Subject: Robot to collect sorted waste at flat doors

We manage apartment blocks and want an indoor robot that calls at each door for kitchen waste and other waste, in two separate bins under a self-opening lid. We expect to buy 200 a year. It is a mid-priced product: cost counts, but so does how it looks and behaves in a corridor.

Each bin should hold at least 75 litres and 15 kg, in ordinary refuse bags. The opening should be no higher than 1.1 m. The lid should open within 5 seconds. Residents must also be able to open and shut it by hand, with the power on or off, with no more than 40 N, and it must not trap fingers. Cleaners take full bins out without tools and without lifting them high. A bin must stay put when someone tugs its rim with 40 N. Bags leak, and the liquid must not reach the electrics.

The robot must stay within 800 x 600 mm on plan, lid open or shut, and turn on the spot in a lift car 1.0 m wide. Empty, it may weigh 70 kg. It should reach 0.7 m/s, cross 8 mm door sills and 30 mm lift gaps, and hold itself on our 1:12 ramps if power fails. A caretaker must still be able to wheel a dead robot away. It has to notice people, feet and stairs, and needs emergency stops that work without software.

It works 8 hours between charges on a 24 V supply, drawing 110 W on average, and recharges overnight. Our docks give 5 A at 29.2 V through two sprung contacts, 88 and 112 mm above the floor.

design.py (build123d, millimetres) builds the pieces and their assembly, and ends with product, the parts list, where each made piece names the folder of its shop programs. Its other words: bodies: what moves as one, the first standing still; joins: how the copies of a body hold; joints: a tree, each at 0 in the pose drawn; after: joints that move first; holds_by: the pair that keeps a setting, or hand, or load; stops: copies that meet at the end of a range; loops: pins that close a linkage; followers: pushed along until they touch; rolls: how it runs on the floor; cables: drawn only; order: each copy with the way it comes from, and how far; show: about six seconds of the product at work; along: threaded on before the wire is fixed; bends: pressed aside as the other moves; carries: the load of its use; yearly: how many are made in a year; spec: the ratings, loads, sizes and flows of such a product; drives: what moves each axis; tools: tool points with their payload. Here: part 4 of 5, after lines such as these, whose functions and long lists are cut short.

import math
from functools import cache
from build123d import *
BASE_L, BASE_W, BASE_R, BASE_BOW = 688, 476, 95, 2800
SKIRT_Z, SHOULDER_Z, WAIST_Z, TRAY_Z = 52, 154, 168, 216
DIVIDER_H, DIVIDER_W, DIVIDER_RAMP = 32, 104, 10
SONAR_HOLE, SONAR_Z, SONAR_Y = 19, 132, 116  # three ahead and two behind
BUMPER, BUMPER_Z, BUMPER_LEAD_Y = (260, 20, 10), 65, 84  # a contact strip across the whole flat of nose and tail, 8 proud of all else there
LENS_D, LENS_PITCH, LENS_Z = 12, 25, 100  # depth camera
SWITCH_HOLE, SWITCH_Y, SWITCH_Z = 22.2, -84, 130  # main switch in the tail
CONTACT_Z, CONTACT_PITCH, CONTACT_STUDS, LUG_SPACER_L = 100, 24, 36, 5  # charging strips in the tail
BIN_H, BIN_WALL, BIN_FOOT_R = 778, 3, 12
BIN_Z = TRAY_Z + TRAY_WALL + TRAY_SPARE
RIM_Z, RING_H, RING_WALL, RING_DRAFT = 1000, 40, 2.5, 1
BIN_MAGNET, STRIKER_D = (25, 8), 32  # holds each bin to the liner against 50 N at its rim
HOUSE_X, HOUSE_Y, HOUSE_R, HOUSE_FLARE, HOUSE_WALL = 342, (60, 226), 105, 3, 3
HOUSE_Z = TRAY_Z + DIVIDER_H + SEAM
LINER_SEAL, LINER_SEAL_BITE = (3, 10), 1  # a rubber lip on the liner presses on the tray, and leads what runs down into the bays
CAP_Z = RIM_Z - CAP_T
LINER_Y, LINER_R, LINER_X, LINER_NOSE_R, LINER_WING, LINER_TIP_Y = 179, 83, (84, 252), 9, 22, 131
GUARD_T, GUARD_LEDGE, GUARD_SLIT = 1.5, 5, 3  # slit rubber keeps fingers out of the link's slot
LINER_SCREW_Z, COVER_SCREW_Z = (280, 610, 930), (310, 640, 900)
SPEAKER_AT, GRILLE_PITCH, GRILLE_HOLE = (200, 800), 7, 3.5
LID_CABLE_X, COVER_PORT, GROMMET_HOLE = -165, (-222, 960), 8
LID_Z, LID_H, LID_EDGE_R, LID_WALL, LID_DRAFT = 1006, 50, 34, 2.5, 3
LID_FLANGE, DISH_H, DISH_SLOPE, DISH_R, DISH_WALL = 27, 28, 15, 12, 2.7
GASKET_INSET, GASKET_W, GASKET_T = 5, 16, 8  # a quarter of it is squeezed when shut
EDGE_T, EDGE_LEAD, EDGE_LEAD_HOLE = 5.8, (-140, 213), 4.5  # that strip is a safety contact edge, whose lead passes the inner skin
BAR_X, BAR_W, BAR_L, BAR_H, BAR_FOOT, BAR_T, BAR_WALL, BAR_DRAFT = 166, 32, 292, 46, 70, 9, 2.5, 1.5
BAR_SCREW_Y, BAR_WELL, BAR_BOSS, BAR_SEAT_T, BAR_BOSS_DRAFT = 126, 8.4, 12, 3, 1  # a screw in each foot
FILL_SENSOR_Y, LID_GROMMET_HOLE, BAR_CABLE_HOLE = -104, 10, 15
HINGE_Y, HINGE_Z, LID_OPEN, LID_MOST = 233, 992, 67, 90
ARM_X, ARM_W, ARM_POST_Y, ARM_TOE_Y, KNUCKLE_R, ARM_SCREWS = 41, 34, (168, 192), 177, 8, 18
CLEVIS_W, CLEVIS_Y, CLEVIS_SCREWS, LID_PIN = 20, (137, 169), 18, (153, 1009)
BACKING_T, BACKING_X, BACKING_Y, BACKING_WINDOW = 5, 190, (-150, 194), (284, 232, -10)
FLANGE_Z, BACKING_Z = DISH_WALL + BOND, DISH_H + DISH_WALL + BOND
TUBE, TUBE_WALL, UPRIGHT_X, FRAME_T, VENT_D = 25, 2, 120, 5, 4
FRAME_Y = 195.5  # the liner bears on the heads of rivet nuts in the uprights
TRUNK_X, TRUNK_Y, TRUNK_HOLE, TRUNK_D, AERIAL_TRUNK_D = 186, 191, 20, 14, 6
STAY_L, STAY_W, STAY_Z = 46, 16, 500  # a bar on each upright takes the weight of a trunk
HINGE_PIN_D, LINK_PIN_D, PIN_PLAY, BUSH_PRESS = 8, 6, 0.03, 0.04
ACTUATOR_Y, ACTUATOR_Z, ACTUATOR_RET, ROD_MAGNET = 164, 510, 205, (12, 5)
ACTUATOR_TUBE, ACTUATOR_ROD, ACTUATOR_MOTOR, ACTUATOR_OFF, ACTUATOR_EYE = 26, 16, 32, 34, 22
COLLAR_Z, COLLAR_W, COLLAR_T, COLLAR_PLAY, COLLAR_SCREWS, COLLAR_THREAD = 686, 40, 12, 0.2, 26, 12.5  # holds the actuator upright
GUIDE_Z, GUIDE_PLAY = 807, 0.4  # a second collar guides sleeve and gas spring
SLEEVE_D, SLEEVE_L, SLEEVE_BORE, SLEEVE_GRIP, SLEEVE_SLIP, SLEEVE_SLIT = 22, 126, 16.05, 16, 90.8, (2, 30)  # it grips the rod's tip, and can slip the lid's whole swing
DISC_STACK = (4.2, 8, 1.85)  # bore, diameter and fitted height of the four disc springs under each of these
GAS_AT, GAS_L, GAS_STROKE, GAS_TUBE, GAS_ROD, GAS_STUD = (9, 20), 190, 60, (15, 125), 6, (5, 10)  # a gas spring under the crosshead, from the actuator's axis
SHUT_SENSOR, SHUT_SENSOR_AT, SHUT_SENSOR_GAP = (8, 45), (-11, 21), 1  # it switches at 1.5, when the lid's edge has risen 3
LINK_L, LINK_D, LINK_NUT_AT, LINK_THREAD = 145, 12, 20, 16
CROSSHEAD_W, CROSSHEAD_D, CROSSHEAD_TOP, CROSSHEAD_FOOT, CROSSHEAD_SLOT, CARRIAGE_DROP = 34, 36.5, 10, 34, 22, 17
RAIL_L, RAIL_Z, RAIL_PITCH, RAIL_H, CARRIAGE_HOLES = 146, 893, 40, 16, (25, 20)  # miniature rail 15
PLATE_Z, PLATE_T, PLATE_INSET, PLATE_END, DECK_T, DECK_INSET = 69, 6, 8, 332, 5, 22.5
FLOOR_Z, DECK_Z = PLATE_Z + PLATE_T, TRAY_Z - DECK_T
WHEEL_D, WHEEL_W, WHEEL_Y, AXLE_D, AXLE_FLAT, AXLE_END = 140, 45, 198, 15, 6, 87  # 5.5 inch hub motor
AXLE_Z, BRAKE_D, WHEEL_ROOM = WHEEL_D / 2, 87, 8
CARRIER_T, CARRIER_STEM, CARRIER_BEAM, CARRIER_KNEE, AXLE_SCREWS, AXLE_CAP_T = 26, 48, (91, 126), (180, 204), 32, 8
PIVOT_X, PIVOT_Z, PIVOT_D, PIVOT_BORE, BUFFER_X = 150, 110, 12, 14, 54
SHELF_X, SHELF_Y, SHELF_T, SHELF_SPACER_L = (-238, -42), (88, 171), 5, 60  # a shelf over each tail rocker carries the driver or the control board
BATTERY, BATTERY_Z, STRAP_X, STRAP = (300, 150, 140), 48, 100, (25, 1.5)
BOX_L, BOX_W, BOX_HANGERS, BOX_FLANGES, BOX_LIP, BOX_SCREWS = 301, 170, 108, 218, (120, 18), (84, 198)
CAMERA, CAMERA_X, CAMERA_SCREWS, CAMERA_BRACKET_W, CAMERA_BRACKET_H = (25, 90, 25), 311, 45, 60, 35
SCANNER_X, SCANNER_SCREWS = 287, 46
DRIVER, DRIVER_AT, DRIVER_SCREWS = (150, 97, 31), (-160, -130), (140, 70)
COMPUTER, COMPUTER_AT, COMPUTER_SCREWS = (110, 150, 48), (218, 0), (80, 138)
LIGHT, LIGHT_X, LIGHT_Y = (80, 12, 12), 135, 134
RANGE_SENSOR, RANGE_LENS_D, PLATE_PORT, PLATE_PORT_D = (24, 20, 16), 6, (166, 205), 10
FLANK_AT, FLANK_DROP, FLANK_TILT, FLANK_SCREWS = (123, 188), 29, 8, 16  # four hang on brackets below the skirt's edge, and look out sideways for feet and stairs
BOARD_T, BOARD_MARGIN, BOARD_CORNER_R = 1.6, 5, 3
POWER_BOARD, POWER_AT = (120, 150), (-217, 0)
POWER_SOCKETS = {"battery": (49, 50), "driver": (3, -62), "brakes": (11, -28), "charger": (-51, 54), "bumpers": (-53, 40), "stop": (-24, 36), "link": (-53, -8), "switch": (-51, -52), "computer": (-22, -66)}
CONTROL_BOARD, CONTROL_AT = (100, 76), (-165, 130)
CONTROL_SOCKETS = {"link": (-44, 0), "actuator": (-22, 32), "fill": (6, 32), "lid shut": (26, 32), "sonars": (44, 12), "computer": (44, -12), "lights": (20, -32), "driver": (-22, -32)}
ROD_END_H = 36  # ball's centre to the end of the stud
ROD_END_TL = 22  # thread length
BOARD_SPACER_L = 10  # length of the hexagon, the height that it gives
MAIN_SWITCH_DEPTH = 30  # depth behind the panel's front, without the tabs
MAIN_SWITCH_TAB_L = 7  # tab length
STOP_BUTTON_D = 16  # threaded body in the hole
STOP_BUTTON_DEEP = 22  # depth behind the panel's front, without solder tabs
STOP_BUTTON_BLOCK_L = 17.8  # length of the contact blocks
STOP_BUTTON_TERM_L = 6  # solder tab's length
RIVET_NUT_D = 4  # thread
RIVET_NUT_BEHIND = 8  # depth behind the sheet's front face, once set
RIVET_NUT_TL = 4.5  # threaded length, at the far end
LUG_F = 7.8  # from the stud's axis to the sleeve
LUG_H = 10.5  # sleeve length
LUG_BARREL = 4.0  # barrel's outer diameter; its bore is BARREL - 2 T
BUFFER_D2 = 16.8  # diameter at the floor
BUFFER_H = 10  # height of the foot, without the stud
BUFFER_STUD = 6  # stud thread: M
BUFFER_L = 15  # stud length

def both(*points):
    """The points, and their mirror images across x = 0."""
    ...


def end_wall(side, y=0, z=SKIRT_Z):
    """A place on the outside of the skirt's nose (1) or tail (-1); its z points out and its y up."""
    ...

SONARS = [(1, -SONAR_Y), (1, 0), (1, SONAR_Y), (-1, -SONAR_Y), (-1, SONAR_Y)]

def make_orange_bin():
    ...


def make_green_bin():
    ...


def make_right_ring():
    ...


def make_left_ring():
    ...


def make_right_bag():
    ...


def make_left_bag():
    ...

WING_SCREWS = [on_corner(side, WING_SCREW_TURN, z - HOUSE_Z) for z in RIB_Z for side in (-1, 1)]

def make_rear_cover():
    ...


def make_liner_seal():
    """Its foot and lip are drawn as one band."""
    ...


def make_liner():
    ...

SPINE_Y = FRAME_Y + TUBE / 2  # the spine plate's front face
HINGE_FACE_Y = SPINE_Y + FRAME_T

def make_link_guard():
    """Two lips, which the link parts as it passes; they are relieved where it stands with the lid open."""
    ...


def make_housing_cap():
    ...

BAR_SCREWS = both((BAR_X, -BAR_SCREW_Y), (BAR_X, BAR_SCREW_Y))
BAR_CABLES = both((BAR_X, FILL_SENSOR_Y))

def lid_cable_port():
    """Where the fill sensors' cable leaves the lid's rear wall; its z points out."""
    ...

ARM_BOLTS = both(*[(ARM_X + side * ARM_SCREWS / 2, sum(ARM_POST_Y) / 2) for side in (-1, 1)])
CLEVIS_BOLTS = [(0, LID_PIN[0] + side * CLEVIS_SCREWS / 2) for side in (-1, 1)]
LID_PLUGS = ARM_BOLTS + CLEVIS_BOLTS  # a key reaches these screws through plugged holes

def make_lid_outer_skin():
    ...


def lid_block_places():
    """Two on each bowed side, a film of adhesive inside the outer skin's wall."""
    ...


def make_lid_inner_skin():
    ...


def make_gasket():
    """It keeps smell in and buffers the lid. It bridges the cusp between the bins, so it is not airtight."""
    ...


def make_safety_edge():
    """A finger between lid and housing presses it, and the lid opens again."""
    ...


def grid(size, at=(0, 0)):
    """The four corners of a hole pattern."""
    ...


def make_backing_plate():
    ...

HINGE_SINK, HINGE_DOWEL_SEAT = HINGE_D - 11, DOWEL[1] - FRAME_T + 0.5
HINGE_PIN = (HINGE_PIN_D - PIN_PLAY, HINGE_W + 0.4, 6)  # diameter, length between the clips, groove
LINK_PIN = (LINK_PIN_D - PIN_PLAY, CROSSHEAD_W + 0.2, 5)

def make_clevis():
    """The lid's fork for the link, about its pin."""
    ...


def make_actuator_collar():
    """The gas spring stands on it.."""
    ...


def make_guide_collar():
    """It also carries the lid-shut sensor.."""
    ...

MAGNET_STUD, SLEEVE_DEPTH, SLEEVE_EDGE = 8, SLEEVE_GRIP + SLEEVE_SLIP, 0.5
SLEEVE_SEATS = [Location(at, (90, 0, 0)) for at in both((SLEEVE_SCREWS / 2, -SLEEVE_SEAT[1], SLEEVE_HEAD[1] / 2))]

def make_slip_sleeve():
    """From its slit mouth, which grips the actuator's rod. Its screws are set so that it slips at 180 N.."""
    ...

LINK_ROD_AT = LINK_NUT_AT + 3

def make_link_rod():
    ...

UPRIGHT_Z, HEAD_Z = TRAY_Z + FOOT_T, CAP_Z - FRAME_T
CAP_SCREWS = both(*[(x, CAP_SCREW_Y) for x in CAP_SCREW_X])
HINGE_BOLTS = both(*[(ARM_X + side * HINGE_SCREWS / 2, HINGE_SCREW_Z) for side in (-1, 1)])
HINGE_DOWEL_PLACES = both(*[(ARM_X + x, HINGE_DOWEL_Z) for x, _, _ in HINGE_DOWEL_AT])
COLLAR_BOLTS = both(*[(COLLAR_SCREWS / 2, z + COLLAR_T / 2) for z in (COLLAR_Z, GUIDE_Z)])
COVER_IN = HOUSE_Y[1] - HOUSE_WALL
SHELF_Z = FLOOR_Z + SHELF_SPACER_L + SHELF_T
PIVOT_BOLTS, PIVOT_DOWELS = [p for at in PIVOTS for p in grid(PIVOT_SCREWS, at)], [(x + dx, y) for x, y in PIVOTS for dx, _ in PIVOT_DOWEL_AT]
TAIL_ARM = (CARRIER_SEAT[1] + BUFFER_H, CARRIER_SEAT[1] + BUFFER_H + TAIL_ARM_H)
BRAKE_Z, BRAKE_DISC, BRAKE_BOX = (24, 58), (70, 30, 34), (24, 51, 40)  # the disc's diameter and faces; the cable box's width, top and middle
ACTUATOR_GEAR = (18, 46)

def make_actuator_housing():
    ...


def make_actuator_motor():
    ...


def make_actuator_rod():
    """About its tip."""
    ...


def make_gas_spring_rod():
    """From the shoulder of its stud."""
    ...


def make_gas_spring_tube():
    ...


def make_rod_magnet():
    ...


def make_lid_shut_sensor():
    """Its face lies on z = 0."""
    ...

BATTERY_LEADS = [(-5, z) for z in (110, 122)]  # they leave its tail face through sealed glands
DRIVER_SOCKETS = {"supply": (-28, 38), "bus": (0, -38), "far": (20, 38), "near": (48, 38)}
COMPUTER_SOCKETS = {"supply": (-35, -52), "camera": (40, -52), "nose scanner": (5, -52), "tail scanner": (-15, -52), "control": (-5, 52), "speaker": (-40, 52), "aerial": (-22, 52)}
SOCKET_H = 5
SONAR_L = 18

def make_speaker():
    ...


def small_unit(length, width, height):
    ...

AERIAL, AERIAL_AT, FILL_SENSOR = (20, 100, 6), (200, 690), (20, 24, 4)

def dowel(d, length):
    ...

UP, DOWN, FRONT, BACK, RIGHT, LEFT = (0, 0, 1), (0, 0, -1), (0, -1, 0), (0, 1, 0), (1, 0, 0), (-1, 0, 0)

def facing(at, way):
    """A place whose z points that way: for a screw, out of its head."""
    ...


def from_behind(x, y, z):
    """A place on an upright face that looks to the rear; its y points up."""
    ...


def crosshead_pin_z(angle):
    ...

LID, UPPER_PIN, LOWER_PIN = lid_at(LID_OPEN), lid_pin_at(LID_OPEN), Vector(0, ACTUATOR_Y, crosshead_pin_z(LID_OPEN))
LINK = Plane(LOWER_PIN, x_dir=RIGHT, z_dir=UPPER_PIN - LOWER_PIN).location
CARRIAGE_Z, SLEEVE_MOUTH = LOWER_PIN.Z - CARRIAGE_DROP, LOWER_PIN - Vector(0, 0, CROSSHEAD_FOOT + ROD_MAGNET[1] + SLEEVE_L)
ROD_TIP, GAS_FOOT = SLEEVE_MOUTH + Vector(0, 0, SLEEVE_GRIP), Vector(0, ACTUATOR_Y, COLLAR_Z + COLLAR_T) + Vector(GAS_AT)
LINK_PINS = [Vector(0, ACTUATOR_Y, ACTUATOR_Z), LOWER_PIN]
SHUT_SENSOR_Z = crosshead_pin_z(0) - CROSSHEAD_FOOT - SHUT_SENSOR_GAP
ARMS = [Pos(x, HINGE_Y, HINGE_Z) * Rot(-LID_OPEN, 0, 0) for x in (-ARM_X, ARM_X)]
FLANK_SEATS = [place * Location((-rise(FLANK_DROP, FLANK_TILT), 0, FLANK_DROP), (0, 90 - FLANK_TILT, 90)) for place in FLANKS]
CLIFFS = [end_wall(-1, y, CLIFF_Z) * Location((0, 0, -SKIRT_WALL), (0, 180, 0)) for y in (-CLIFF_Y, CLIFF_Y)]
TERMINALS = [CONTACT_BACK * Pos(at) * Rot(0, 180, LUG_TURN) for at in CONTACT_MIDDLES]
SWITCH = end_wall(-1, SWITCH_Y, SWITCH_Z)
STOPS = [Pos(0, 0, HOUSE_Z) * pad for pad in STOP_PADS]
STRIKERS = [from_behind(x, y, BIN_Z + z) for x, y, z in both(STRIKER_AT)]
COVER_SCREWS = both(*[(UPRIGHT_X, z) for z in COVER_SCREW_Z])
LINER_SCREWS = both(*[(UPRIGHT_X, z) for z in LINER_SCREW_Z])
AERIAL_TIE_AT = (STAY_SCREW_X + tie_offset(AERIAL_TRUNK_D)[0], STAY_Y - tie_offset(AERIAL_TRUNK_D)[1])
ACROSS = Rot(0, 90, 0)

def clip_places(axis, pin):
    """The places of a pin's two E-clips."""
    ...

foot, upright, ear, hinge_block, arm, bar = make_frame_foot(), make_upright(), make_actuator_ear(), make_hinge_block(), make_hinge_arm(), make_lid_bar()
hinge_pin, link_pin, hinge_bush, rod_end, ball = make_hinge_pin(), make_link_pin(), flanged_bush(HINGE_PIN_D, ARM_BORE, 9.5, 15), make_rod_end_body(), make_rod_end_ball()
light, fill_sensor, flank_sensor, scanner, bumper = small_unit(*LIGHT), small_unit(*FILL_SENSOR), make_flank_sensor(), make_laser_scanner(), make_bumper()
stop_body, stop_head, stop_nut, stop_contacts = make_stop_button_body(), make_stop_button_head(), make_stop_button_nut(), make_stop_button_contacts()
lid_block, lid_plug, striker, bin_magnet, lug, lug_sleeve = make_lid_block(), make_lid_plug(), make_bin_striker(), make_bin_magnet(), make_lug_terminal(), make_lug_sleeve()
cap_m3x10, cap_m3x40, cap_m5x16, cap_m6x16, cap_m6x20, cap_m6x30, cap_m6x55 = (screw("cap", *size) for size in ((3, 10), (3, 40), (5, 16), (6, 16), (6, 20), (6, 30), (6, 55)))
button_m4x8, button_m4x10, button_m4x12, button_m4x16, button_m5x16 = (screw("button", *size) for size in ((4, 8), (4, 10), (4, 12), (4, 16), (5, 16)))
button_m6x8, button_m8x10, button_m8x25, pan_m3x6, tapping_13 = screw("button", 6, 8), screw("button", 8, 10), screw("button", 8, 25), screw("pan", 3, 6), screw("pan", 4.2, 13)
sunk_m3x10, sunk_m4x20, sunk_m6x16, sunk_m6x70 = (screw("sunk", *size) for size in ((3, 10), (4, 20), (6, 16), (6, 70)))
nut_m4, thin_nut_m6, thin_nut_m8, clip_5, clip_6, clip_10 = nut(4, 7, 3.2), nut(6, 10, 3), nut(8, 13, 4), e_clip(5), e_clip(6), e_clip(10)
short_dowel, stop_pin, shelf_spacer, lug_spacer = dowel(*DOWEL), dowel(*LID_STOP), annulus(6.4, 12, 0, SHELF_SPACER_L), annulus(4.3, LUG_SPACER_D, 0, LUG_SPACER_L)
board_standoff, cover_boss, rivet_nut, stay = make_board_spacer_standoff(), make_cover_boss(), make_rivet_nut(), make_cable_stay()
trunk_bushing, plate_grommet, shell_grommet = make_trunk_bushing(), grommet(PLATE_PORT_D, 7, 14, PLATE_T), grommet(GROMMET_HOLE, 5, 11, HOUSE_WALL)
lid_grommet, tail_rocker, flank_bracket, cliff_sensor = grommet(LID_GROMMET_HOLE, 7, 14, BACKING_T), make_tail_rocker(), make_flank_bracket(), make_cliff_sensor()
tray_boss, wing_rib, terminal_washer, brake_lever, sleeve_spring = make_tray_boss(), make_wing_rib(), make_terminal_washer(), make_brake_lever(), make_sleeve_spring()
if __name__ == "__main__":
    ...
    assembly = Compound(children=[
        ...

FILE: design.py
        *[facing((x, SPINE_Y - RAIL_H - CROSSHEAD_D, z), FRONT) * cap_m3x40 for x, z in grid(CARRIAGE_HOLES, (0, CARRIAGE_Z))],  # Crosshead screw
        Pos(LINK_PINS[0]) * make_actuator_housing(),  # Actuator housing-1
        Pos(LINK_PINS[0]) * make_actuator_motor(),  # Actuator motor-1
        Pos(ROD_TIP) * make_actuator_rod(),  # Actuator rod-1
        Pos(SLEEVE_MOUTH) * make_slip_sleeve(),  # Slip sleeve-1
        *[Pos(SLEEVE_MOUTH) * seat * sleeve_spring for seat in SLEEVE_SEATS],  # Sleeve spring
        *[Pos(SLEEVE_MOUTH) * seat * Pos(0, 0, DISC_STACK[2]) * button_m4x16 for seat in SLEEVE_SEATS],  # Sleeve screw
        Pos(SLEEVE_MOUTH) * Pos(0, 0, SLEEVE_L) * make_rod_magnet(),  # Rod magnet-1
        Pos(GAS_FOOT) * make_gas_spring_rod(),  # Gas spring rod-1
        Pos(GAS_FOOT) * make_gas_spring_tube(),  # Gas spring tube-1
        Pos(0, ACTUATOR_Y, COLLAR_Z) * make_actuator_collar(),  # Actuator collar-1
        Pos(0, ACTUATOR_Y, GUIDE_Z) * make_guide_collar(),  # Guide collar-1
        *[from_behind(x, HINGE_FACE_Y, z) * button_m4x16 for x, z in COLLAR_BOLTS],  # Collar screw
        Pos(0, ACTUATOR_Y) * Pos(*SHUT_SENSOR_AT, SHUT_SENSOR_Z) * make_lid_shut_sensor(),  # Lid-shut sensor-1
        *[Pos(0, ACTUATOR_Y) * Pos(*SHUT_SENSOR_AT, z) * thin_nut_m8 for z in (GUIDE_Z + COLLAR_T, GUIDE_Z - 4)],  # Sensor nut
        *[Pos(at) * ACROSS * link_pin for at in LINK_PINS],  # Link pin
        *[place * clip_5 for at in LINK_PINS for place in clip_places(Pos(at) * Rot(90, 0, 0) * ACROSS, LINK_PIN)],  # Link pin clip
        *[LINK * place * Rot(0, 0, 90) * rod_end for place in (Rot(180, 0, 0), Pos(0, 0, LINK_L))],  # Rod end
        *[Pos(at) * Rot(0, 0, 90) * ball for at in (LOWER_PIN, UPPER_PIN)],  # Rod end ball
        *[LINK * Pos(0, 0, z) * thin_nut_m6 for z in (LINK_NUT_AT, LINK_L - LINK_ROD_AT)],  # Link nut
        LINK * Pos(0, 0, LINK_ROD_AT) * make_link_rod(),  # Link rod-1
        *[from_behind(x, SPINE_Y, z) * short_dowel for x, z in HINGE_DOWEL_PLACES],  # Hinge dowel
        *[Pos(x, HINGE_Y, HINGE_Z) * hinge_block for x in (-ARM_X, ARM_X)],  # Hinge block
        *[facing((x, HINGE_Y + KNUCKLE_R - HINGE_SINK, z), BACK) * cap_m5x16 for x, z in HINGE_BOLTS],  # Hinge block screw
        *[Pos(x, HINGE_Y, HINGE_Z) * ACROSS * hinge_pin for x in (-ARM_X, ARM_X)],  # Hinge pin
        *[place * clip_6 for x in (-ARM_X, ARM_X) for place in clip_places(Pos(x, HINGE_Y, HINGE_Z) * Rot(-90, 0, 0) * ACROSS, HINGE_PIN)],  # Hinge pin clip
        Pos(0, 0, CAP_Z) * make_housing_cap(),  # Housing cap-1
        Pos(0, 0, RIM_Z - GUARD_T) * make_link_guard(),  # Link guard-1
        *[facing((x, y, HEAD_Z), DOWN) * tapping_13 for x, y in CAP_SCREWS],  # Cap screw
        Pos(0, 0, HOUSE_Z) * make_liner(),  # Liner-1
        Pos(0, 0, TRAY_Z + DIVIDER_H - LINER_SEAL_BITE) * make_liner_seal(),  # Liner seal-1
        *[facing((x, FRAME_Y - TUBE / 2, z), FRONT) * rivet_nut for x, z in LINER_SCREWS],  # Upright nut
        *[facing((x, LINER_Y, z), FRONT) * button_m4x12 for x, z in LINER_SCREWS if z != LINER_SCREW_Z[1]],  # Liner screw
        *[facing(at, FRONT) * bin_magnet for at in both((UPRIGHT_X, LINER_Y, LINER_SCREW_Z[1]))],  # Bin magnet
        *[facing(at, FRONT) * Pos(0, 0, -0.3) * sunk_m4x20 for at in both((UPRIGHT_X, LINER_Y - BIN_MAGNET[1], LINER_SCREW_Z[1]))],  # Magnet screw
        *[from_behind(x, SPINE_Y, z) * cover_boss for x, z in COVER_SCREWS],  # Cover boss
        Pos(0, 0, HOUSE_Z) * make_rear_cover(),  # Rear cover-1
        *[from_behind(x, HOUSE_Y[1], z) * button_m4x12 for x, z in COVER_SCREWS],  # Cover screw
        *[Pos(0, 0, HOUSE_Z) * place * button_m4x12 for place in WING_SCREWS],  # Wing screw
        *[place * stop_body for place in STOPS],  # Stop button body
        *[place * stop_head for place in STOPS],  # Stop button head
        *[place * stop_nut for place in STOPS],  # Stop button nut
        *[place * stop_contacts for place in STOPS],  # Stop button contacts
        from_behind(SPEAKER_AT[0], COVER_IN, SPEAKER_AT[1]) * make_speaker(),  # Speaker-1
        from_behind(AERIAL_AT[0], COVER_IN - AERIAL[2], AERIAL_AT[1]) * small_unit(*AERIAL),  # Aerial-1
        from_behind(COVER_PORT[0], HOUSE_Y[1], COVER_PORT[1]) * shell_grommet,  # Shell grommet-1
        LID * lid_cable_port() * shell_grommet,  # Shell grommet-2
        LID * make_lid_inner_skin(),  # Lid inner skin-1
        *[LID * place * lid_block for place in lid_block_places()],  # Lid block
        LID * make_lid_outer_skin(),  # Lid outer skin-1
        *[LID * Pos(x, y, LID_H) * lid_plug for x, y in LID_PLUGS],  # Lid plug
        LID * Pos(0, 0, BACKING_Z) * make_backing_plate(),  # Backing plate-1
        *[LID * Pos(x, y, BACKING_Z + BACKING_T) * lid_grommet for x, y in BAR_CABLES],  # Lid grommet
        LID * Pos(0, 0, -GASKET_T) * make_gasket(),  # Gasket-1
        LID * Pos(0, 0, -EDGE_T) * make_safety_edge(),  # Safety edge-1
        *[LID * Pos(x, 0, DISH_H) * bar for x in (-BAR_X, BAR_X)],  # Lid bar
        *[LID * Pos(x, y, DISH_H - BAR_H + BAR_WALL) * fill_sensor for x, y in BAR_CABLES],  # Fill sensor
        *[LID * facing((x, y, DISH_H - BAR_SEAT_T), DOWN) * button_m4x10 for x, y in BAR_SCREWS],  # Bar screw
        *[place * arm for place in ARMS],  # Hinge arm
        *[place * facing((side * ARM_W / 2, 0, 0), (side, 0, 0)) * hinge_bush for place in ARMS for side in (-1, 1)],  # Hinge bush
        *[LID * Pos(x, y, BACKING_Z + BACKING_T) * button_m5x16 for x, y in ARM_BOLTS],  # Arm screw
        LID * Pos(0, LID_PIN[0], LID_PIN[1] - LID_Z) * make_clevis(),  # Clevis-1
        Pos(UPPER_PIN) * ACROSS * Pos(0, 0, -CLEVIS_W / 2) * dowel(LINK_PIN_D, CLEVIS_W),  # Clevis pin-1
        *[LID * Pos(x, y, BACKING_Z + BACKING_T) * button_m4x12 for x, y in CLEVIS_BOLTS],  # Clevis screw
        Pos(0, 0, BIN_Z) * make_green_bin(),  # Green bin-1
        Pos(0, 0, BIN_Z) * make_orange_bin(),  # Orange bin-1
        *[place * striker for place in STRIKERS],  # Bin striker
        *[place * facing((0, 0, -BIN_WALL), DOWN) * button_m4x8 for place in STRIKERS],  # Striker screw
        Pos(0, 0, BIN_Z) * make_left_bag(),  # Left bag-1
        Pos(0, 0, BIN_Z) * make_right_bag(),  # Right bag-1
        Pos(0, 0, RIM_Z - RING_H) * make_left_ring(),  # Left ring-1
        Pos(0, 0, RIM_Z - RING_H) * make_right_ring(),  # Right ring-1
    ])


# ======== The product
def copies(name, *numbers):
    """The first so many copies of a piece, or those from one number to another."""
    first, last = numbers if len(numbers) == 2 else (1, numbers[0])
    return [f"{name}-{n}" for n in range(first, last + 1)]


def xyz(v):
    return [round(c, 4) for c in v]


def made(name, material, finish, **more):
    return name, {"folder": name.lower().replace(" ", "_"), "material": material, "finish": finish, **more}


def bought(name, sold_as, material, finish, grams, **more):
    return name, {"bought": sold_as, "material": material, "finish": finish, "grams": grams, **more}


def standard(sold_as, *names):
    return [(name, {"bought": sold_as}) for name in names]


def thread(d, start, end, male=False, pitch=None):
    return {"male": male, "d": d, "pitch": pitch or {3: 0.5, 4: 0.7, 5: 0.8, 6: 1}[d], "from": list(start), "to": list(end)}


def put(what, way=UP, travel=40):
    return {"put": what if isinstance(what, list) else [what], "from": xyz(way), "travel": travel}


def group(name, first, *steps):
    return {"group": name, "steps": [{"put": [first]}, *steps]}


def way_out(place):
    return (place * Pos(0, 0, 1)).position - place.position


def on_lid(x, y, z):
    return (LID * Pos(x, y, z)).position


def cable(d, finish, *corners, bodies=()):
    """A cable along straight runs between corners, bent at 3.5 diameters. bodies: (first corner, body) for each stretch that isn't on the frame."""
    corners, through = [Vector(c) for c in corners], []
    ways = [(b - a).normalized() for a, b in zip(corners, corners[1:])]
    for k, corner in enumerate(corners):
        body = ([name for first, name in bodies if first <= k] or ["frame"])[-1]
        before, after = ways[max(k - 1, 0)], ways[min(k, len(ways) - 1)]
        back = 3.5 * d * math.tan(math.radians(before.get_angle(after)) / 2)
        for at, way in ((corner - before * back, before), (corner + after * back, after)):
            if not through or (at - Vector(through[-1][1])).length > 1:
                through.append([body, xyz(at), xyz(way)])
    return {"d": d, "finish": finish, "through": through}


def socket(at, sockets, top):
    """Gives the place of a unit's socket, or of a point above it."""
    return lambda name, z=top, dx=0, dy=0: (at[0] + sockets[name][0] + dx, at[1] + sockets[name][1] + dy, z)


power, control = socket(POWER_AT, POWER_SOCKETS, FLOOR_Z + BOARD_SPACER_L + BOARD_T), socket(CONTROL_AT, CONTROL_SOCKETS, SHELF_Z + BOARD_SPACER_L + BOARD_T)
driver, computer = socket(DRIVER_AT, DRIVER_SOCKETS, SHELF_Z + DRIVER[2] + SOCKET_H), socket(COMPUTER_AT, COMPUTER_SOCKETS, FLOOR_Z + COMPUTER[2] + SOCKET_H)


def trunk(lane, low, high):
    """The corners of one of the four lanes through the left trunk bushing."""
    x, y = -TRUNK_X + 4.2 * math.sin(math.radians(90 * lane)), TRUNK_Y - 4.2 * math.cos(math.radians(90 * lane))
    return (x, y, low), (x, y, high)


def aerial_trunk(side, low, high):
    """The corners of one of the two lanes through the right trunk bushing."""
    x, tied = TRUNK_X + 1.5 * side, AERIAL_TIE_AT[0] + 1.5 * side
    return (x, TRUNK_Y - 32, low), (x, TRUNK_Y, low), (x, TRUNK_Y, 300), (tied, AERIAL_TIE_AT[1], STAY_Z - 50), (tied, AERIAL_TIE_AT[1], high)


def sonar_back(k, dy=0, out=0):
    return tuple((end_wall(*SONARS[k], SONAR_Z) * Pos(0, 0, -SONAR_L - out)).position + Vector(0, dy, 0))


def point_on(place, x, y, z):
    return tuple((place * Pos(x, y, z)).position)


def stop_tab(k, side, dz=0):
    """The lower (-1) or upper (1) solder tabs of a stop button."""
    return point_on(STOPS[k], 0, side * STOP_BUTTON_BLOCK_L / 2 + dz, -STOP_BUTTON_DEEP - STOP_BUTTON_TERM_L / 2)


def brake_box(side, x, z=AXLE_Z + BRAKE_BOX[1]):
    return x, side * (WHEEL_Y - BRAKE_BOX[2]), z


def bumper_lead(side):
    """From a bumper's back, through the skirt, and up."""
    back = end_wall(side, BUMPER_LEAD_Y, BUMPER_Z)
    x, y, _ = point_on(back, 0, 0, -22)
    return point_on(back, 0, 0, 0), point_on(back, 0, 0, -22), (x, y, 155)


BLACK, RED, GREY = "black rubber", "red plastic", "grey plastic"
PASS_Y, LOOP_Y, LID_RUN = (SPINE_Y + COVER_IN) / 2, HOUSE_Y[1] + 17, BACKING_Z + 13  # behind the uprights; along the hinge line; between the lid's skins
PORT, FILL_Z = lid_cable_port(), DISH_H - BAR_H + BAR_WALL + FILL_SENSOR[2]
LIGHT_END, LIGHT_Z = LIGHT_X + LIGHT[0] / 2 - 4, PLATE_Z - LIGHT[2] / 2
FLANK_LANE, FLANK_Z = BOX_L / 2 + 10, PLATE_Z - LIGHT[2] - 2  # past the battery box, under the lights


def light_leads(off, finish):
    """One pole of the floor lights: from the control board to each far bar, and on to the near one."""
    port = lambda side, z: (side * PLATE_PORT[0] + off, PLATE_PORT[1] - 1.7, z)
    drop = lambda side, z: [port(side, z), port(side, LIGHT_Z - 3), (side * LIGHT_END + off, LIGHT_Y + LIGHT[1] / 2, LIGHT_Z - 3)]
    return [
        cable(1.6, finish, control("lights", dx=2, dy=off), control("lights", 166 + off, 2, off), (PLATE_PORT[0] + off, 98 + off, 166 + off), *drop(1, 150 + off)),
        cable(1.6, finish, control("lights", dx=-2, dy=off), control("lights", 164 + off, -2, off), (-174 + off, 165, 164 + off), *drop(-1, 150 + off)),
        *[cable(1.6, finish, (x + off, LIGHT_Y - LIGHT[1] / 2, LIGHT_Z), (x + off, LIGHT[1] / 2 - LIGHT_Y, LIGHT_Z)) for x in (-LIGHT_END, LIGHT_END)],
    ]


def flank_leads(side, *start):
    """Down through the plate to a far flank sensor, and on to the near one."""
    x, y, end, lane = side * PLATE_PORT[0], PLATE_PORT[1] + 1.5, side * (FLANK_AT[0] + RANGE_SENSOR[0] / 2), side * FLANK_LANE
    _, out, z = point_on(FLANK_SEATS[-1], 0, 0, RANGE_SENSOR[2] / 2)
    half = [(end, out - 4, z), (lane, out - 4, z), (lane, LIGHT_Y + 25, FLANK_Z)]
    return [
        cable(3, GREY, *start, (x, y, start[-1][2]), (x, y, z), (lane - side * 10, out + 4, z), (end, out + 4, z)),
        cable(3, GREY, *half, *[(u, -v, w) for u, v, w in half[::-1]]),
    ]


def cliff_lead(k):
    """A stub from a tail sonar down to the cliff sensor under it."""
    top, (x, y, z) = point_on(CLIFFS[k], 0, RANGE_SENSOR[1] / 2, RANGE_SENSOR[2] / 2), sonar_back(3 + k, out=13)
    return cable(3, GREY, sonar_back(3 + k), (x, y, z), (x, y, z - 20), (*top[:2], top[2] + 12), top)


def hinge_loop(off):
    """From the left trunk out of the rear cover, along the hinge and into the lid; off sets a cable aside in the grommets."""
    x, z = COVER_PORT[0], COVER_PORT[1] + off
    return [(x, FRAME_Y - off, 900), (x, FRAME_Y - off, z), (x, LOOP_Y + off, z), (LID_CABLE_X - 10, LOOP_Y + off, z), *[(LID * Pos(0, 0, off) * PORT * Pos(0, 0, out)).position for out in (16, -15)]]


# Supply rails
#   25.6 V battery: LiFePO4 40 Ah with its own protection and fuse, on two leads with one keyed plug; 30 A fuse and gauge shunt on the power board,
#     whose plated screw hole ties the chassis to minus.
#   24 V logic: through a 5 A fuse and the main switch; feeds the converters, the stop relays' coils and the floor lights.
#   24 V drives: through two stop relays in series (30 A), the second bridged by a resistor that charges the driver before it closes;
#     servo driver 2 x 8 A, and 2 x 16 A for 2 s at most; lid actuator 2 A and brakes 2 x 0.5 A, each behind a 3 A fuse.
#   12 V 3 A: converter on the power board; computer, which feeds scanners, camera and speaker.
#   5 V 1 A: converter on the control board; microcontroller, ultrasonic, flank, cliff, fill and lid-shut sensors, safety edge, actuator's Hall sensor.
#   Charging: 29.2 V 5 A from the tail's strips, through a fuse and a diode that keeps them dead off the dock. The tail scanner finds the dock.
# Drivers and inputs
#   Hub motors with their encoders and Hall sensors: one channel each of the servo driver, by one cable from the brake's box.
#   Brakes: 4 N m each, spring applied; one switched outlet of the power board. They hold 93 kg on 1:12 with 2.7 N m, and stop it from 0.8 m/s in 0.26 m.
#     A lever under the skirt frees each without power, to wheel the robot away; its contact, in the motor's cable, then locks the servo driver.
#   Stop buttons: each has a contact in each relay's coil circuit, by the left trunk. A press opens both relays and drops the brakes at once, without the firmware;
#     so does a control board that stops pulsing. The board reads the voltage behind each relay, and doesn't start with one that has welded.
#   Bumpers: a closed loop each, to an input of the power board. The scanners slow the robot to 0.1 m/s near anything and at the dock, and from that it stops within a bumper's 8 mm.
#   Lid actuator with its end switches and Hall sensor: H-bridge on the control board, by the left trunk; 2.3 A at most. It can draw the lid down only with
#     the 45 N of its magnet, 3.5 N m. Below 50 degrees the gas spring bears all but 3 N m of the lid's weight, so it closes with 6.5 N m against the gasket's 4.7:
#     14 N at the front edge, 95 N on the bins' rear rims and 200 N where the safety edge begins, and under half of these once the magnet has let go.
#     Let go at 67 degrees it sinks with 3 J, which the spring's oil takes.
#     With or without power, a hand lifts the lid off the magnet with 14 N, and shuts it against the sleeve's 180 N with under 30 N.
#   Safety edge along the hinge: an analogue input of the control board, by the left trunk; it turns the actuator back.
#   Floor lights: a switched 24 V outlet of the control board, by a red and a black lead to each bar.
#   Ultrasonic, flank and cliff sensors: one RS485 chain from the control board. Fill sensors: one I2C chain, over a loop beside the hinge.
# Most cables have several cores; their plugs, and the in-line plugs that free the skirt, the rear cover and the lid, are left out
CABLES = [
    *[cable(6, finish, (-BATTERY[0] / 2 - 1, y, BATTERY_Z + z), (-178, y, BATTERY_Z + z), power("battery", BATTERY_Z + z, 0, 3.6 * side), power("battery", dy=3.6 * side)) for (y, z), side, finish in zip(BATTERY_LEADS, (-1, 1), (RED, BLACK))],
    *[cable(5, finish, power("driver", dx=3.6 * side), power("driver", 194, 3.6 * side), driver("supply", 194, 3.6 * side), driver("supply", dx=3.6 * side)) for side, finish in ((1, RED), (-1, BLACK))],
    cable(7, BLACK, brake_box(-1, -5), brake_box(-1, -5, 195), driver("near", 203), driver("near"), bodies=[(0, "near carrier"), (2, "frame")]),
    cable(7, BLACK, brake_box(1, -5), brake_box(1, -5, 195), (-196, 70, 203), (-196, -62, 203), driver("far", 203), driver("far"), bodies=[(0, "far carrier"), (2, "frame")]),
    *[cable(4, GREY, brake_box(side, 6), brake_box(side, 6, 160), (6, 104 * side, 184), (-160, 104 * side, 184), power("brakes", 184, 0, 2.5 * side), power("brakes", dy=2.5 * side), bodies=[(0, f"{name} carrier"), (2, "frame")]) for name, side in (("near", -1), ("far", 1))],
    cable(4, RED, power("computer"), power("computer", 125), (-218, -84, 125), (110, -84, 125), (160, -84, 150), computer("supply", 150), computer("supply")),
    cable(6, GREY, power("link"), power("link", 176), control("link", 176), control("link")),
    *[cable(4, finish, *[point_on(lug, LUG_F + LUG_H + run, 0, LUG_SPACER_L + LUG_BARREL / 2) for run in (0, 20)], (-300, 30, 140 + 8 * side), power("charger", 140 + 8 * side, 0, 2.5 * side), power("charger", dy=2.5 * side)) for lug, side, finish in zip(TERMINALS, (-1, 1), (BLACK, RED))],
    cable(4, RED, point_on(SWITCH, 0, 0, -MAIN_SWITCH_DEPTH - MAIN_SWITCH_TAB_L / 2), (power("switch")[0], SWITCH_Y, SWITCH_Z), power("switch", SWITCH_Z), power("switch")),
    cable(3, BLACK, *bumper_lead(-1), (power("bumpers")[0], BUMPER_LEAD_Y, 155), power("bumpers", 155, 0, 2.5), power("bumpers", dy=2.5)),
    cable(3, BLACK, *bumper_lead(1), (-215, BUMPER_LEAD_Y, 155), power("bumpers", 155, 0, -2.5), power("bumpers", dy=-2.5)),

    cable(5, "yellow plastic", power("stop"), power("stop", 188), (-215, 160, 188), *trunk(3, 188, 700), stop_tab(0, -1, -50), stop_tab(0, -1)),
    cable(5, "yellow plastic", stop_tab(0, 1), stop_tab(0, 1, 55), *[(x, PASS_Y + 2.5, stop_tab(0, 1, 55)[2]) for x in (-180, 180)], stop_tab(1, 1, 55), stop_tab(1, 1)),
    cable(5, BLACK, control("actuator"), control("actuator", 163), *trunk(0, 195, 610), (-TRUNK_X + 30, PASS_Y, 610), (-80, PASS_Y, 610),
          *[(x, ACTUATOR_Y + ACTUATOR_OFF, ACTUATOR_Z + sum(ACTUATOR_GEAR) / 2) for x in (-70, -ACTUATOR_MOTOR / 2 - 2)]),
    cable(1.6, BLACK, control("fill", dx=5), control("fill", 176, 5), (-TRUNK_X, TRUNK_Y, 190), (-TRUNK_X, TRUNK_Y, 820), *hinge_loop(1.5),
          on_lid(EDGE_LEAD[0] - 12, 204, 13), on_lid(*EDGE_LEAD, 13), on_lid(*EDGE_LEAD, 0), bodies=[(8, "lid")]),
    cable(3, GREY, control("fill", dx=-2.5), control("fill", 164, -2.5), (-180, 200, 172), *trunk(2, 195, 820), *hinge_loop(-0.8),
          on_lid(LID_CABLE_X, 200, LID_RUN), on_lid(-BAR_X, FILL_SENSOR_Y + 1.6, LID_RUN), on_lid(-BAR_X, FILL_SENSOR_Y + 1.6, FILL_Z), bodies=[(9, "lid")]),
    cable(3, GREY, on_lid(-BAR_X, FILL_SENSOR_Y - 1.6, FILL_Z), on_lid(-BAR_X, FILL_SENSOR_Y - 1.6, LID_RUN), on_lid(BAR_X, FILL_SENSOR_Y, LID_RUN), on_lid(BAR_X, FILL_SENSOR_Y, FILL_Z), bodies=[(0, "lid")]),
    cable(3, GREY, control("lid shut"), control("lid shut", 186), (-170, 176, 192), *trunk(1, 197, 690), (-TRUNK_X + 10, PASS_Y, 750), (-95, PASS_Y, 750), (-62, 192, 750),
          *[(SHUT_SENSOR_AT[0], ACTUATOR_Y + SHUT_SENSOR_AT[1], z) for z in (750, SHUT_SENSOR_Z - SHUT_SENSOR[1])]),
    cable(3, BLACK, computer("speaker"), computer("speaker", 194), *aerial_trunk(-1, 194, 700), (SPEAKER_AT[0], COVER_IN - 16, 750), (SPEAKER_AT[0], COVER_IN - 16, SPEAKER_AT[1] - 16)),
    cable(3, BLACK, computer("aerial"), computer("aerial", 178), *aerial_trunk(1, 178, 530), (AERIAL_AT[0], COVER_IN - 3, 590), (AERIAL_AT[0], COVER_IN - 3, AERIAL_AT[1] - AERIAL[1] / 2)),
    cable(4, BLACK, (SCANNER_X - 28, 0, DECK_Z - 5), (computer("nose scanner")[0], 0, DECK_Z - 5), computer("nose scanner", DECK_Z - 5), computer("nose scanner")),
    cable(4, BLACK, *[(x, y, DECK_Z - 5) for x, y in ((28 - SCANNER_X, 0), (-228, 0), (-228, -175), (computer("tail scanner")[0], -175))], computer("tail scanner", DECK_Z - 5), computer("tail scanner")),
    cable(4, "blue plastic", (CAMERA_X + 12, -CAMERA[1] / 2, LENS_Z), (CAMERA_X + 12, -61, LENS_Z), (CAMERA_X + 7, -61, 150), (296, -36, 150), computer("camera", 150), computer("camera")),
    cable(4, "blue plastic", control("computer"), control("computer", 168), (150, control("computer")[1], 172), computer("control", 172), computer("control")),
    cable(4, GREY, control("driver"), control("driver", 192), driver("bus", 192), driver("bus")),
    cable(3, GREY, control("sonars", dy=-2), control("sonars", 170, 0, -2), (-240, 146, 170), (-303, 120, 170), sonar_back(4, 4, 20), sonar_back(4, 4)),
    cable(3, GREY, sonar_back(4, -4), sonar_back(4, -4, 20), (-303, 90, 170), (-303, -90, 170), sonar_back(3, 4, 20), sonar_back(3, 4)),
    cable(3, GREY, sonar_back(3, -4), sonar_back(3, -4, 22), (-301, -140, 182), (301, -140, 182), sonar_back(0, -4, 22), sonar_back(0, -4)),
    *[cable(3, GREY, sonar_back(k, 4), sonar_back(k, 4, 20), sonar_back(k + 1, -4, 20), sonar_back(k + 1, -4)) for k in (0, 1)],
    *flank_leads(1, sonar_back(2, 4), sonar_back(2, 4, 22), (290, 170, 165)),
    *flank_leads(-1, control("sonars", dy=2), control("sonars", 175, 0, 2), (-172, 152, 175)),
    *[cliff_lead(k) for k in (0, 1)],
    *[lead for off, finish in ((-0.9, RED), (0.9, BLACK)) for lead in light_leads(off, finish)],
]

HUB = "hub servo motor 5.5 inch, brushless, 24 V 200 W, 4.8 N m at 8 A, 9.6 N m peak at 16 A, N35 magnets, with spring-applied brake 4 N m 24 V 11 W, latching hand release with its contact, 1024-line encoder, Hall sensors and solid tyre, IP54"
CASTOR = "swivel castor, top plate 77 x 67, 75 x 25 polyurethane, 75 kg"
BUFFER = "rubber foot with stud 20 x 10, M6 x 15, 17 kg"
ACTUATOR = "electric linear actuator 24 V 2 A, 400 N, 22 mm/s, stroke 100, self-locking lead screw that holds 1200 N, plain rod 16, with end switches and Hall sensor"
GAS_SPRING = f"gas spring 6/15, stroke {GAS_STROKE}, length {GAS_L}, 40 N, oil damped over its stroke, M5 stud on the rod, plain tube end"
RAIL = f"profile rail and carriage miniature 15, standard, {RAIL_L} long, 4.61 kN"
ROD_END = "rod end M6, male, right-hand, bore 6, 6 kN"
STOP_BUTTON = "emergency stop button 16 mm, short body, 30 mm head, twist release, 2 NC"
MAIN_SWITCH = "panel push button 22 mm, latching, flush, 5 A"
LUG = "crimp ring terminal M4, blue, 1.5-2.5 mm2"
BUSH_STRIP = "mild steel strip with sintered bronze and PTFE lining"
WHITE, WHITE_PAINT, STEEL, FRAME_PAINT, ALU = "#f1efe8 plastic", "#f1efe8 paint", "mild steel S235", "dark grey paint", "aluminium 6061-T6"

PIECES = dict([
    made("Skirt", "ABS", WHITE),
    made("Tray", "ABS", WHITE),
    made("Rear cover", "ABS", WHITE),
    made("Liner", "ABS", WHITE),
    made("Housing cap", "ABS", WHITE),
    made("Lid outer skin", "ABS", WHITE),
    made("Lid inner skin", "ABS", WHITE),
    made("Lid block", "ABS", WHITE),
    made("Link guard", "rubber EPDM", BLACK),
    made("Green bin", "HDPE", "#1c5520 plastic"),
    made("Orange bin", "HDPE", "#f08420 plastic"),
    made("Left ring", "PP", "#353634 plastic"),
    made("Right ring", "PP", "#353634 plastic"),
    made("Gasket", "foam", BLACK),  # very soft open-cell EPDM, 1 kPa at a quarter
    made("Lid bar", "ABS", "black plastic"),
    made("Backing plate", "aluminium 5052-H32", "aluminium"),
    made("Hinge arm", ALU, WHITE_PAINT),
    made("Hinge block", ALU, WHITE_PAINT),
    made("Hinge pin", "stainless steel 303", "stainless steel"),
    made("Link pin", "stainless steel 303", "stainless steel"),
    made("Pivot pin", "stainless steel 303", "stainless steel"),
    made("Link rod", "stainless steel 303", "stainless steel"),
    made("Clevis", ALU, "black anodised aluminium"),
    *[made(name, "acetal (POM)", "black plastic") for name in ("Actuator collar", "Guide collar", "Slip sleeve")],
    *[made(name, STEEL, FRAME_PAINT) for name in ("Frame foot", "Upright", "Cross rail", "Head plate", "Spine", "Actuator ear", "Cover boss", "Tray boss", "Wing rib", "Cable stay", "Bottom plate")],
    *[made(name, STEEL, "zinc steel") for name in ("Battery box", "Skirt bracket", "Camera bracket", "Flank bracket", "Axle cap", "Castor pad", "Driver shelf", "Board shelf", "Crosshead", "Bin striker")],
    made("Deck", "aluminium 5052-H32", "aluminium"),
    made("Post", ALU, "aluminium"),
    made("Wheel carrier", ALU, "black anodised aluminium"),
    made("Tail rocker", ALU, "black anodised aluminium"),
    made("Pivot block", ALU, "black anodised aluminium"),
    made("Charge block", "acetal (POM)", "black plastic"),
    made("Charge contact", "brass C360", "nickel"),
    made("Power board", "FR4", "green"),
    made("Control board", "FR4", "green"),
    *[bought(name, "bin bag 100 litres, black polyethylene film", "LDPE", "#121212 plastic", 40, prop=True, flexible=True) for name in ("Left bag", "Right bag")],
    bought("Hub axle", HUB, "steel", "steel", 145),
    bought("Hub stator", HUB, "electrical steel", "steel", 885),
    bought("Hub winding", HUB, "copper", "copper", 350),
    bought("Hub encoder board", HUB, "FR4", "green plastic", 10),
    bought("Hub encoder disc", HUB, "stainless steel", "chrome", 10),
    bought("Hub bearing inner ring", HUB, "bearing steel", "steel", 10),
    bought("Hub bearing outer ring", HUB, "bearing steel", "steel", 20),
    bought("Hub magnet ring", HUB, "steel and neodymium", "nickel", 335),
    bought("Hub brake", HUB, "steel", "black paint", 850),
    bought("Brake lever", HUB, "steel", "red paint", 27),
    bought("Hub brake disc", HUB, "aluminium", "dark grey", 50),
    bought("Hub drum", HUB, "aluminium", "black paint", 300),
    bought("Hub cover", HUB, "aluminium", "black paint", 130),
    bought("Tyre", HUB, "rubber", BLACK, 300),
    bought("Castor plate", CASTOR, "zinc steel", "zinc steel", 153),
    bought("Castor fork", CASTOR, "zinc steel", "zinc steel", 194),
    bought("Castor wheel", CASTOR, "polyurethane", "dark grey", 87),
    bought("Buffer stud", BUFFER, "zinc steel", "zinc steel", 5.79, threads=[thread(BUFFER_STUD, (0, 0, 0), (0, 0, BUFFER_L), True)]),
    bought("Rocker buffer", BUFFER, "rubber", BLACK, 2.72),
    bought("Shelf spacer", "aluminium round spacer M6 x 60, plain, outside 12", "aluminium", "aluminium", 13),
    bought("Terminal spacer", "brass round spacer M4 x 5, plain, outside 8, nickel plated", "brass", "nickel", 1.5),
    bought("Terminal washer", "spring lock washer M4, DIN 127 B, 4.1 x 7.6 x 0.9", "zinc steel", "zinc steel", 0.186),
    bought("Charge lug", LUG, "copper", "tin-plated steel", 0.74),
    bought("Charge lug sleeve", LUG, "PVC", "blue plastic", 0.09),
    bought("Actuator housing", ACTUATOR, "aluminium and zinc", "aluminium", 360),
    bought("Actuator motor", ACTUATOR, "steel", "black paint", 220),
    bought("Actuator rod", ACTUATOR, "stainless steel", "chrome", 170),
    bought("Sleeve spring", "stack of four disc springs DIN 2093 A, 8 x 4.2 x 0.4, in series, free 2.4, 190 N at 1.85", "spring steel", "blackened steel", 0.46),
    bought("Gas spring rod", GAS_SPRING, "steel C35", "chrome", 26, threads=[thread(GAS_STUD[0], (0, 0, 0), (0, 0, -GAS_STUD[1]), True)]),
    bought("Gas spring tube", GAS_SPRING, STEEL, "black paint", 65),
    bought("Rod magnet", "pot magnet 12 x 5 with an M4 x 8 stud, neodymium, holds 45 N", "steel and neodymium", "nickel", 5, threads=[thread(4, (0, 0, 0), (0, 0, -MAGNET_STUD), True)]),
    bought("Bin magnet", "pot magnet 25 x 8, countersunk for M4, neodymium, holds 140 N", "steel and neodymium", "nickel", 28),
    bought("Rail", RAIL, "bearing steel", "ground steel", 155),
    bought("Carriage", RAIL, "bearing steel", "ground steel", 59, threads=[thread(3, (x, y, RAIL_H), (x, y, RAIL_H - 4)) for x, y in grid(CARRIAGE_HOLES)]),
    bought("Rod end", ROD_END, "zinc steel", "zinc steel", 13.6, threads=[thread(6, (0, 0, -ROD_END_H), (0, 0, ROD_END_TL - ROD_END_H), True)]),
    bought("Rod end ball", ROD_END, "bearing steel", "chrome", 5.4),
    bought("Hinge bush", "flanged composite bush 8 x 10 x 9.5, flange 15", BUSH_STRIP, "tin-plated steel", 2.7),
    bought("Pivot bush", "flanged composite bush 12 x 14 x 12, flange 20", BUSH_STRIP, "tin-plated steel", 4.88),
    bought("Lid plug", "hole plug 12 mm, flat head 15.5, panel 0.8 to 3.2", "pa66", WHITE, 0.6),
    bought("Battery", "LiFePO4 battery pack 25.6 V 40 Ah, with protection circuit (BMS) for 40 A, fuse, thermistor, handle and an XT60 plug on leads", "cells in a plastic case", "#1f6fd0 plastic", 9000),
    bought("Battery strap", "webbing strap 25 mm with cam buckle", "fabric", "dark grey fabric", 45),
    bought("Servo driver", "two-channel servo driver for hub motors, 24 V, 15 A a channel and 30 A peak, RS485", "aluminium", "blue anodised aluminium", 450),
    bought("Computer", "fanless navigation computer 12 V 25 W, with inertial unit, Wi-Fi, cellular radio and audio amplifier", "aluminium", "black anodised aluminium", 1100),
    bought("Laser scanner", "planar laser scanner 5 V 2 W, 25 m", "PC", "black plastic", 130, threads=[thread(3, (x, y, 0), (x, y, -6)) for x, y in grid((SCANNER_SCREWS, SCANNER_SCREWS))]),
    bought("Depth camera", "stereo depth camera, USB 5 V 2 W", "aluminium", "black anodised aluminium", 75, threads=[thread(3, (0, y, 0), (5, y, 0)) for y in (-CAMERA_SCREWS / 2, CAMERA_SCREWS / 2)]),
    bought("Ultrasonic sensor", "ultrasonic range sensor 5 V, RS485, in a snap-in rubber sleeve for a 19 mm hole", "rubber", "dark grey plastic", 12),
    bought("Fill sensor", "time-of-flight range sensor module 5 V, I2C with a settable address", "FR4", "black plastic", 3),
    bought("Lid-shut sensor", "inductive proximity sensor M8 x 1, 45 long, 1.5 mm, 5 to 30 V", "stainless steel", "stainless steel", 12, threads=[thread(8, (0, 0, 0), (0, 0, -40), True, 1)]),
    bought("Flank sensor", "time-of-flight sensor 5 V, 8 x 8 zones, 60 degrees, RS485, tapped M3", "ABS", "black plastic", 8, threads=[thread(3, (x, 0, 0), (x, 0, 5)) for x in (-FLANK_SCREWS / 2, FLANK_SCREWS / 2)]),
    bought("Cliff sensor", "time-of-flight floor sensor 5 V, RS485, side window, self-adhesive", "ABS", "black plastic", 8),
    bought("Safety edge", "flat safety contact edge 16 x 6, 640 long, 5 V, trips at 15 N, with an 8k2 end resistor, self-adhesive", "rubber", BLACK, 40),
    bought("Liner seal", "EPDM lip seal 10 x 3, self-adhesive, cut from the roll", "rubber EPDM", "white rubber", 15),
    bought("Deck lip", "EPDM square cord 5 x 5, self-adhesive, cut from the roll", "rubber EPDM", BLACK, 25),
    bought("Bumper", "safety contact edge 20 x 10, 260 long, normally closed, 24 V, self-adhesive", "rubber", "dark grey", 45),
    bought("Floor light", "blue LED light bar 24 V 1 W, self-adhesive", "acrylic", "#5aa0ff plastic", 18),
    bought("Speaker", "loudspeaker 52 mm, 8 ohm 3 W, with adhesive rim", "steel", "black paint", 60),
    bought("Aerial", "adhesive aerial for Wi-Fi and cellular radio", "ABS", "black plastic", 15),
    bought("Main switch body", MAIN_SWITCH, "stainless steel 304", "stainless steel", 28.8, threads=[thread(22, (0, 0, 0), (0, 0, -16), True, 1)]),
    bought("Main switch button", MAIN_SWITCH, "stainless steel 304", "stainless steel", 4.8),
    bought("Main switch nut", MAIN_SWITCH, "nickel brass", "nickel", 5, threads=[thread(22, (0, 0, -2), (0, 0, -5), pitch=1)]),
    bought("Stop button body", STOP_BUTTON, "pa6", "yellow plastic", 5, threads=[thread(STOP_BUTTON_D, (0, 0, -9.5), (0, 0, -0.5), True, 1)]),
    bought("Stop button head", STOP_BUTTON, "pa6", RED, 6),
    bought("Stop button nut", STOP_BUTTON, "pa6", GREY, 1.5, threads=[thread(STOP_BUTTON_D, (0, 0, -7), (0, 0, -3), pitch=1)]),
    bought("Stop button contacts", STOP_BUTTON, "pa6", GREY, 5),
    bought("Trunk bushing", "nylon snap bushing for a 20 mm hole, bore 15, 5 mm panel", "pa6", "black plastic", 1.5),
    bought("Plate grommet", "rubber grommet for a 10 mm hole, 10 x 7, 6 mm panel", "rubber", BLACK, 0.6, flexible=True),
    bought("Shell grommet", "rubber grommet for an 8 mm hole, 8 x 5, 3 mm panel", "rubber", "white rubber", 0.4, flexible=True),
    bought("Lid grommet", "rubber grommet for a 10 mm hole, 10 x 7, 5 mm panel", "rubber", BLACK, 0.6, flexible=True),
    bought("Board standoff", "male-female hexagon standoff M3 x 10 + 6, 5.5 across flats, brass", "brass", "brass", 2.2, threads=[thread(3, (0, 0, -0.75), (0, 0, -6), True), thread(3, (0, 0, 10), (0, 0, 4))]),
    *[bought(name, "blind rivet nut M4, flat head, sheet 0.5-3, steel", "zinc steel", "zinc steel", 1.38, set=True, threads=[thread(RIVET_NUT_D, (0, 0, RIVET_NUT_TL - RIVET_NUT_BEHIND), (0, 0, -RIVET_NUT_BEHIND))]) for name in ("Bracket nut", "Upright nut")],
    bought("Trunk tie", "cable tie 3.6 x 150, screw eye M4, nylon, 180 N", "pa66", "natural white nylon", 0.81),
    bought("Aerial tie", "nylon cable tie with an M4 screw eye, 3.6 wide, closed on two 3 mm cables", "pa66", "natural white nylon", 0.5),
    # The machine screws are bought with a nylon locking patch, which is left out
    *standard("ISO4762 M3x10", "Rail screw"),
    *standard("ISO4762 M3x40", "Crosshead screw"),
    *standard("ISO4762 M5x16", "Hinge block screw"),
    *standard("ISO4762 M6x16", "Post screw"),
    *standard("ISO4762 M6x20", "Axle screw"),
    *standard("ISO4762 M6x30", "Frame bolt"),
    *standard("ISO4762 M6x55", "Pivot screw"),
    *standard("ISO7380 M4x8", "Chassis screw", "Tie screw", "Bracket screw", "Striker screw", "Contact screw"),
    *standard("ISO7380 M4x10", "Tray screw", "Bar screw"),
    *standard("ISO7380 M4x12", "Clevis screw", "Cover screw", "Skirt screw", "Liner screw", "Wing screw", "Terminal screw"),
    *standard("ISO7380 M4x16", "Charge block screw", "Collar screw", "Sleeve screw"),
    *standard("ISO7380 M5x16", "Arm screw"),
    *standard("ISO7380 M6x8", "Battery box screw"),
    *standard("ISO7380 M8x10", "Castor screw"),
    *standard("ISO7380 M8x25", "Rocker screw"),
    *standard("ISO10642 M3x10", "Scanner screw"),
    *standard("ISO10642 M4x20", "Magnet screw"),
    *standard("ISO10642 M6x16", "Deck screw"),
    *standard("ISO10642 M6x70", "Shelf screw"),
    *standard("ISO7045 M3x6", "Board screw", "Camera screw", "Sensor screw"),
    *standard("TAPPING 4.2x13", "Cap screw"),
    *standard("ISO4032 M4", "Charge block nut"),
    *standard("ISO4035 M6", "Link nut"),
    *standard("ISO4035 M8x1", "Sensor nut"),
    *standard("DIN6799 5", "Link pin clip"),
    *standard("DIN6799 6", "Hinge pin clip"),
    *standard("DIN6799 10", "Pivot pin clip"),
    *standard("ISO2338 4x12", "Pivot dowel", "Hinge dowel"),
    *standard("ISO2338 6x20", "Clevis pin"),
    *standard("ISO2338 6x28", "Lid stop pin"),
])

WHEELS = [(1, "near", -1), (2, "far", 1)]  # copy, name, side in y
CASTOR_NAMES = ["near tail castor", "near nose castor", "far tail castor", "far nose castor"]
LID_UP, LINK_UP = way_out(LID), (UPPER_PIN - LOWER_PIN).normalized()
TAIL_OUT, NOSE_OUT = (way_out(end_wall(side)) for side in (-1, 1))
LIFT = [round(crosshead_pin_z(angle) - LOWER_PIN.Z, 2) for angle in (0, LID_MOST)]
# The rockers' swing, from tyre down to tyre up. A tilted buffer bears on its edge, so the tail rocker stands a little higher than the carrier would put it
BUFFER_EDGE = BUFFER_D2 / 2 - 1
DROOP, BUMP = (math.degrees(math.atan((gap - BUFFER_H) / (PIVOT_X - BUFFER_X + BUFFER_EDGE))) for gap in (CARRIER_BEAM[0] - FLOOR_Z, SHELF_Z - SHELF_T - TAIL_ARM[1]))
EDGE_RATIO = (PIVOT_X - BUFFER_EDGE) / (PIVOT_X + BUFFER_EDGE)
ROCK, TAIL_ROCK = [round(-DROOP, 1), round(BUMP * EDGE_RATIO, 1)], [round(-DROOP * EDGE_RATIO, 1), round(BUMP, 1)]


def pair(name, n):
    """The two copies of a piece that belong to unit n, such as a wheel module, a rocker or a hinge arm."""
    return copies(name, 2 * n - 1, 2 * n)


def four(name, n):
    return copies(name, 4 * n - 3, 4 * n)


def stator_parts(n):
    return [f"Hub {part}-{n}" for part in ("axle", "stator", "winding", "encoder board", "brake")] + pair("Hub bearing inner ring", n)


def rotor_parts(n):
    return [f"Hub {part}-{n}" for part in ("drum", "cover", "magnet ring", "encoder disc", "brake disc")] + [f"Tyre-{n}"] + pair("Hub bearing outer ring", n)


def castor_parts(n):
    return [f"Castor {part}-{n}" for part in ("plate", "fork", "wheel")]


def castor_screws(n):
    return pair("Castor screw", n) + pair("Rocker screw", n)


def buffer_parts(n):
    return [f"Buffer stud-{n}", f"Rocker buffer-{n}"]


def rocker_parts(n):
    """What each of the four rockers carries."""
    return [f"Castor pad-{n}", f"Castor plate-{n}", *castor_screws(n), *pair("Pivot bush", n)]


def rocker_steps(n, beam, out, *more):
    """A rocker is built on the bench, and pinned in its fork."""
    return [
        put(f"Pivot block-{n}"),
        put(four("Pivot screw", n), UP, 60),
        group(f"rocker {n}", beam, put(f"Pivot bush-{2 * n - 1}", FRONT), put(f"Pivot bush-{2 * n}", BACK), *more, put(f"Castor pad-{n}", DOWN), put(castor_parts(n), DOWN), put(castor_screws(n), DOWN, 28)),
        put(f"@rocker {n}", UP, 140),
        put(f"Pivot pin-{n}", out, 70),
        put(pair("Pivot pin clip", n)),
    ]


def wheel_module(n, name, side, shelf):
    out = (0, side, 0)
    return [
        *rocker_steps(2 * n, f"Wheel carrier-{n}", out, put(stator_parts(n) + rotor_parts(n), out, 50), put(f"Axle cap-{n}", DOWN), put(pair("Axle screw", n), DOWN)),
        put(f"Brake lever-{n}", DOWN),  # it comes loose with the brake, and plugs into its cam
        *rocker_steps(2 * n - 1, f"Tail rocker-{n}", out, put(buffer_parts(n + 2), DOWN)),
        group(f"{name} shelf", shelf, put(buffer_parts(n + 4), DOWN)),
        put(four("Shelf spacer", n), UP, 70),
        put(f"@{name} shelf"),
        put(four("Shelf screw", n), UP, 80),
    ]


def flank_steps(n):
    out = way_out(FLANK_SEATS[n - 1])
    return [group(f"flank {n}", f"Flank bracket-{n}", put(f"Flank sensor-{n}", out), put(pair("Sensor screw", n), -out)), put(f"@flank {n}", DOWN)]


def stop_button(n):
    out = way_out(STOPS[n - 1])
    return [put([f"Stop button {part}-{n}" for part in ("body", "head")], out), put(f"Stop button nut-{n}", -out), put(f"Stop button contacts-{n}", -out)]


def bin_steps(n, colour, hand):
    lift = DIVIDER_H + 3
    return [group(f"{colour} bin", f"{colour} bin-1", put(f"Bin striker-{n}", BACK), put(f"Striker screw-{n}", FRONT), put(f"{hand} bag-1", UP, BIN_H + 10), put(f"{hand} ring-1", UP, 60)),
            {"put": [f"@{colour} bin"], "path": [[0, 0, lift], [0, -BASE_W, 0]]}]


BINS = [(1, "Green", "Left"), (2, "Orange", "Right")]

# The chassis stands on trestles until its skirt is on. For service, bins and tray come out forward, and the battery lifts out through the deck
ORDER = [
    {"put": ["Bottom plate-1"]},
    put(copies("Pivot dowel", len(PIVOT_DOWELS)) + copies("Plate grommet", 2)),
    *[put(buffer_parts(n)) for n in (1, 2)],
    put("Battery box-1", DOWN),
    put(copies("Battery box screw", 4), DOWN),
    *[step for wheel, shelf in zip(WHEELS, ("Driver shelf-1", "Board shelf-1")) for step in wheel_module(*wheel, shelf)],
    put(copies("Floor light", 4), DOWN),
    *[step for n in range(1, 5) for step in flank_steps(n)],
    put(copies("Board standoff", 8)),
    put(["Power board-1", "Control board-1"], UP, 150),
    put(copies("Board screw", 8)),
    group("camera", "Camera bracket-1", put("Depth camera-1", RIGHT), put(copies("Camera screw", 2), LEFT)),
    put("@camera", UP, 150),
    put(["Servo driver-1", "Computer-1"], UP, 150),
    put(copies("Chassis screw", 10)),
    *[step for n, way, out in ((1, RIGHT, NOSE_OUT), (2, LEFT, TAIL_OUT)) for step in (put(pair("Skirt bracket", n), way), put(pair("Bracket nut", n), out))],
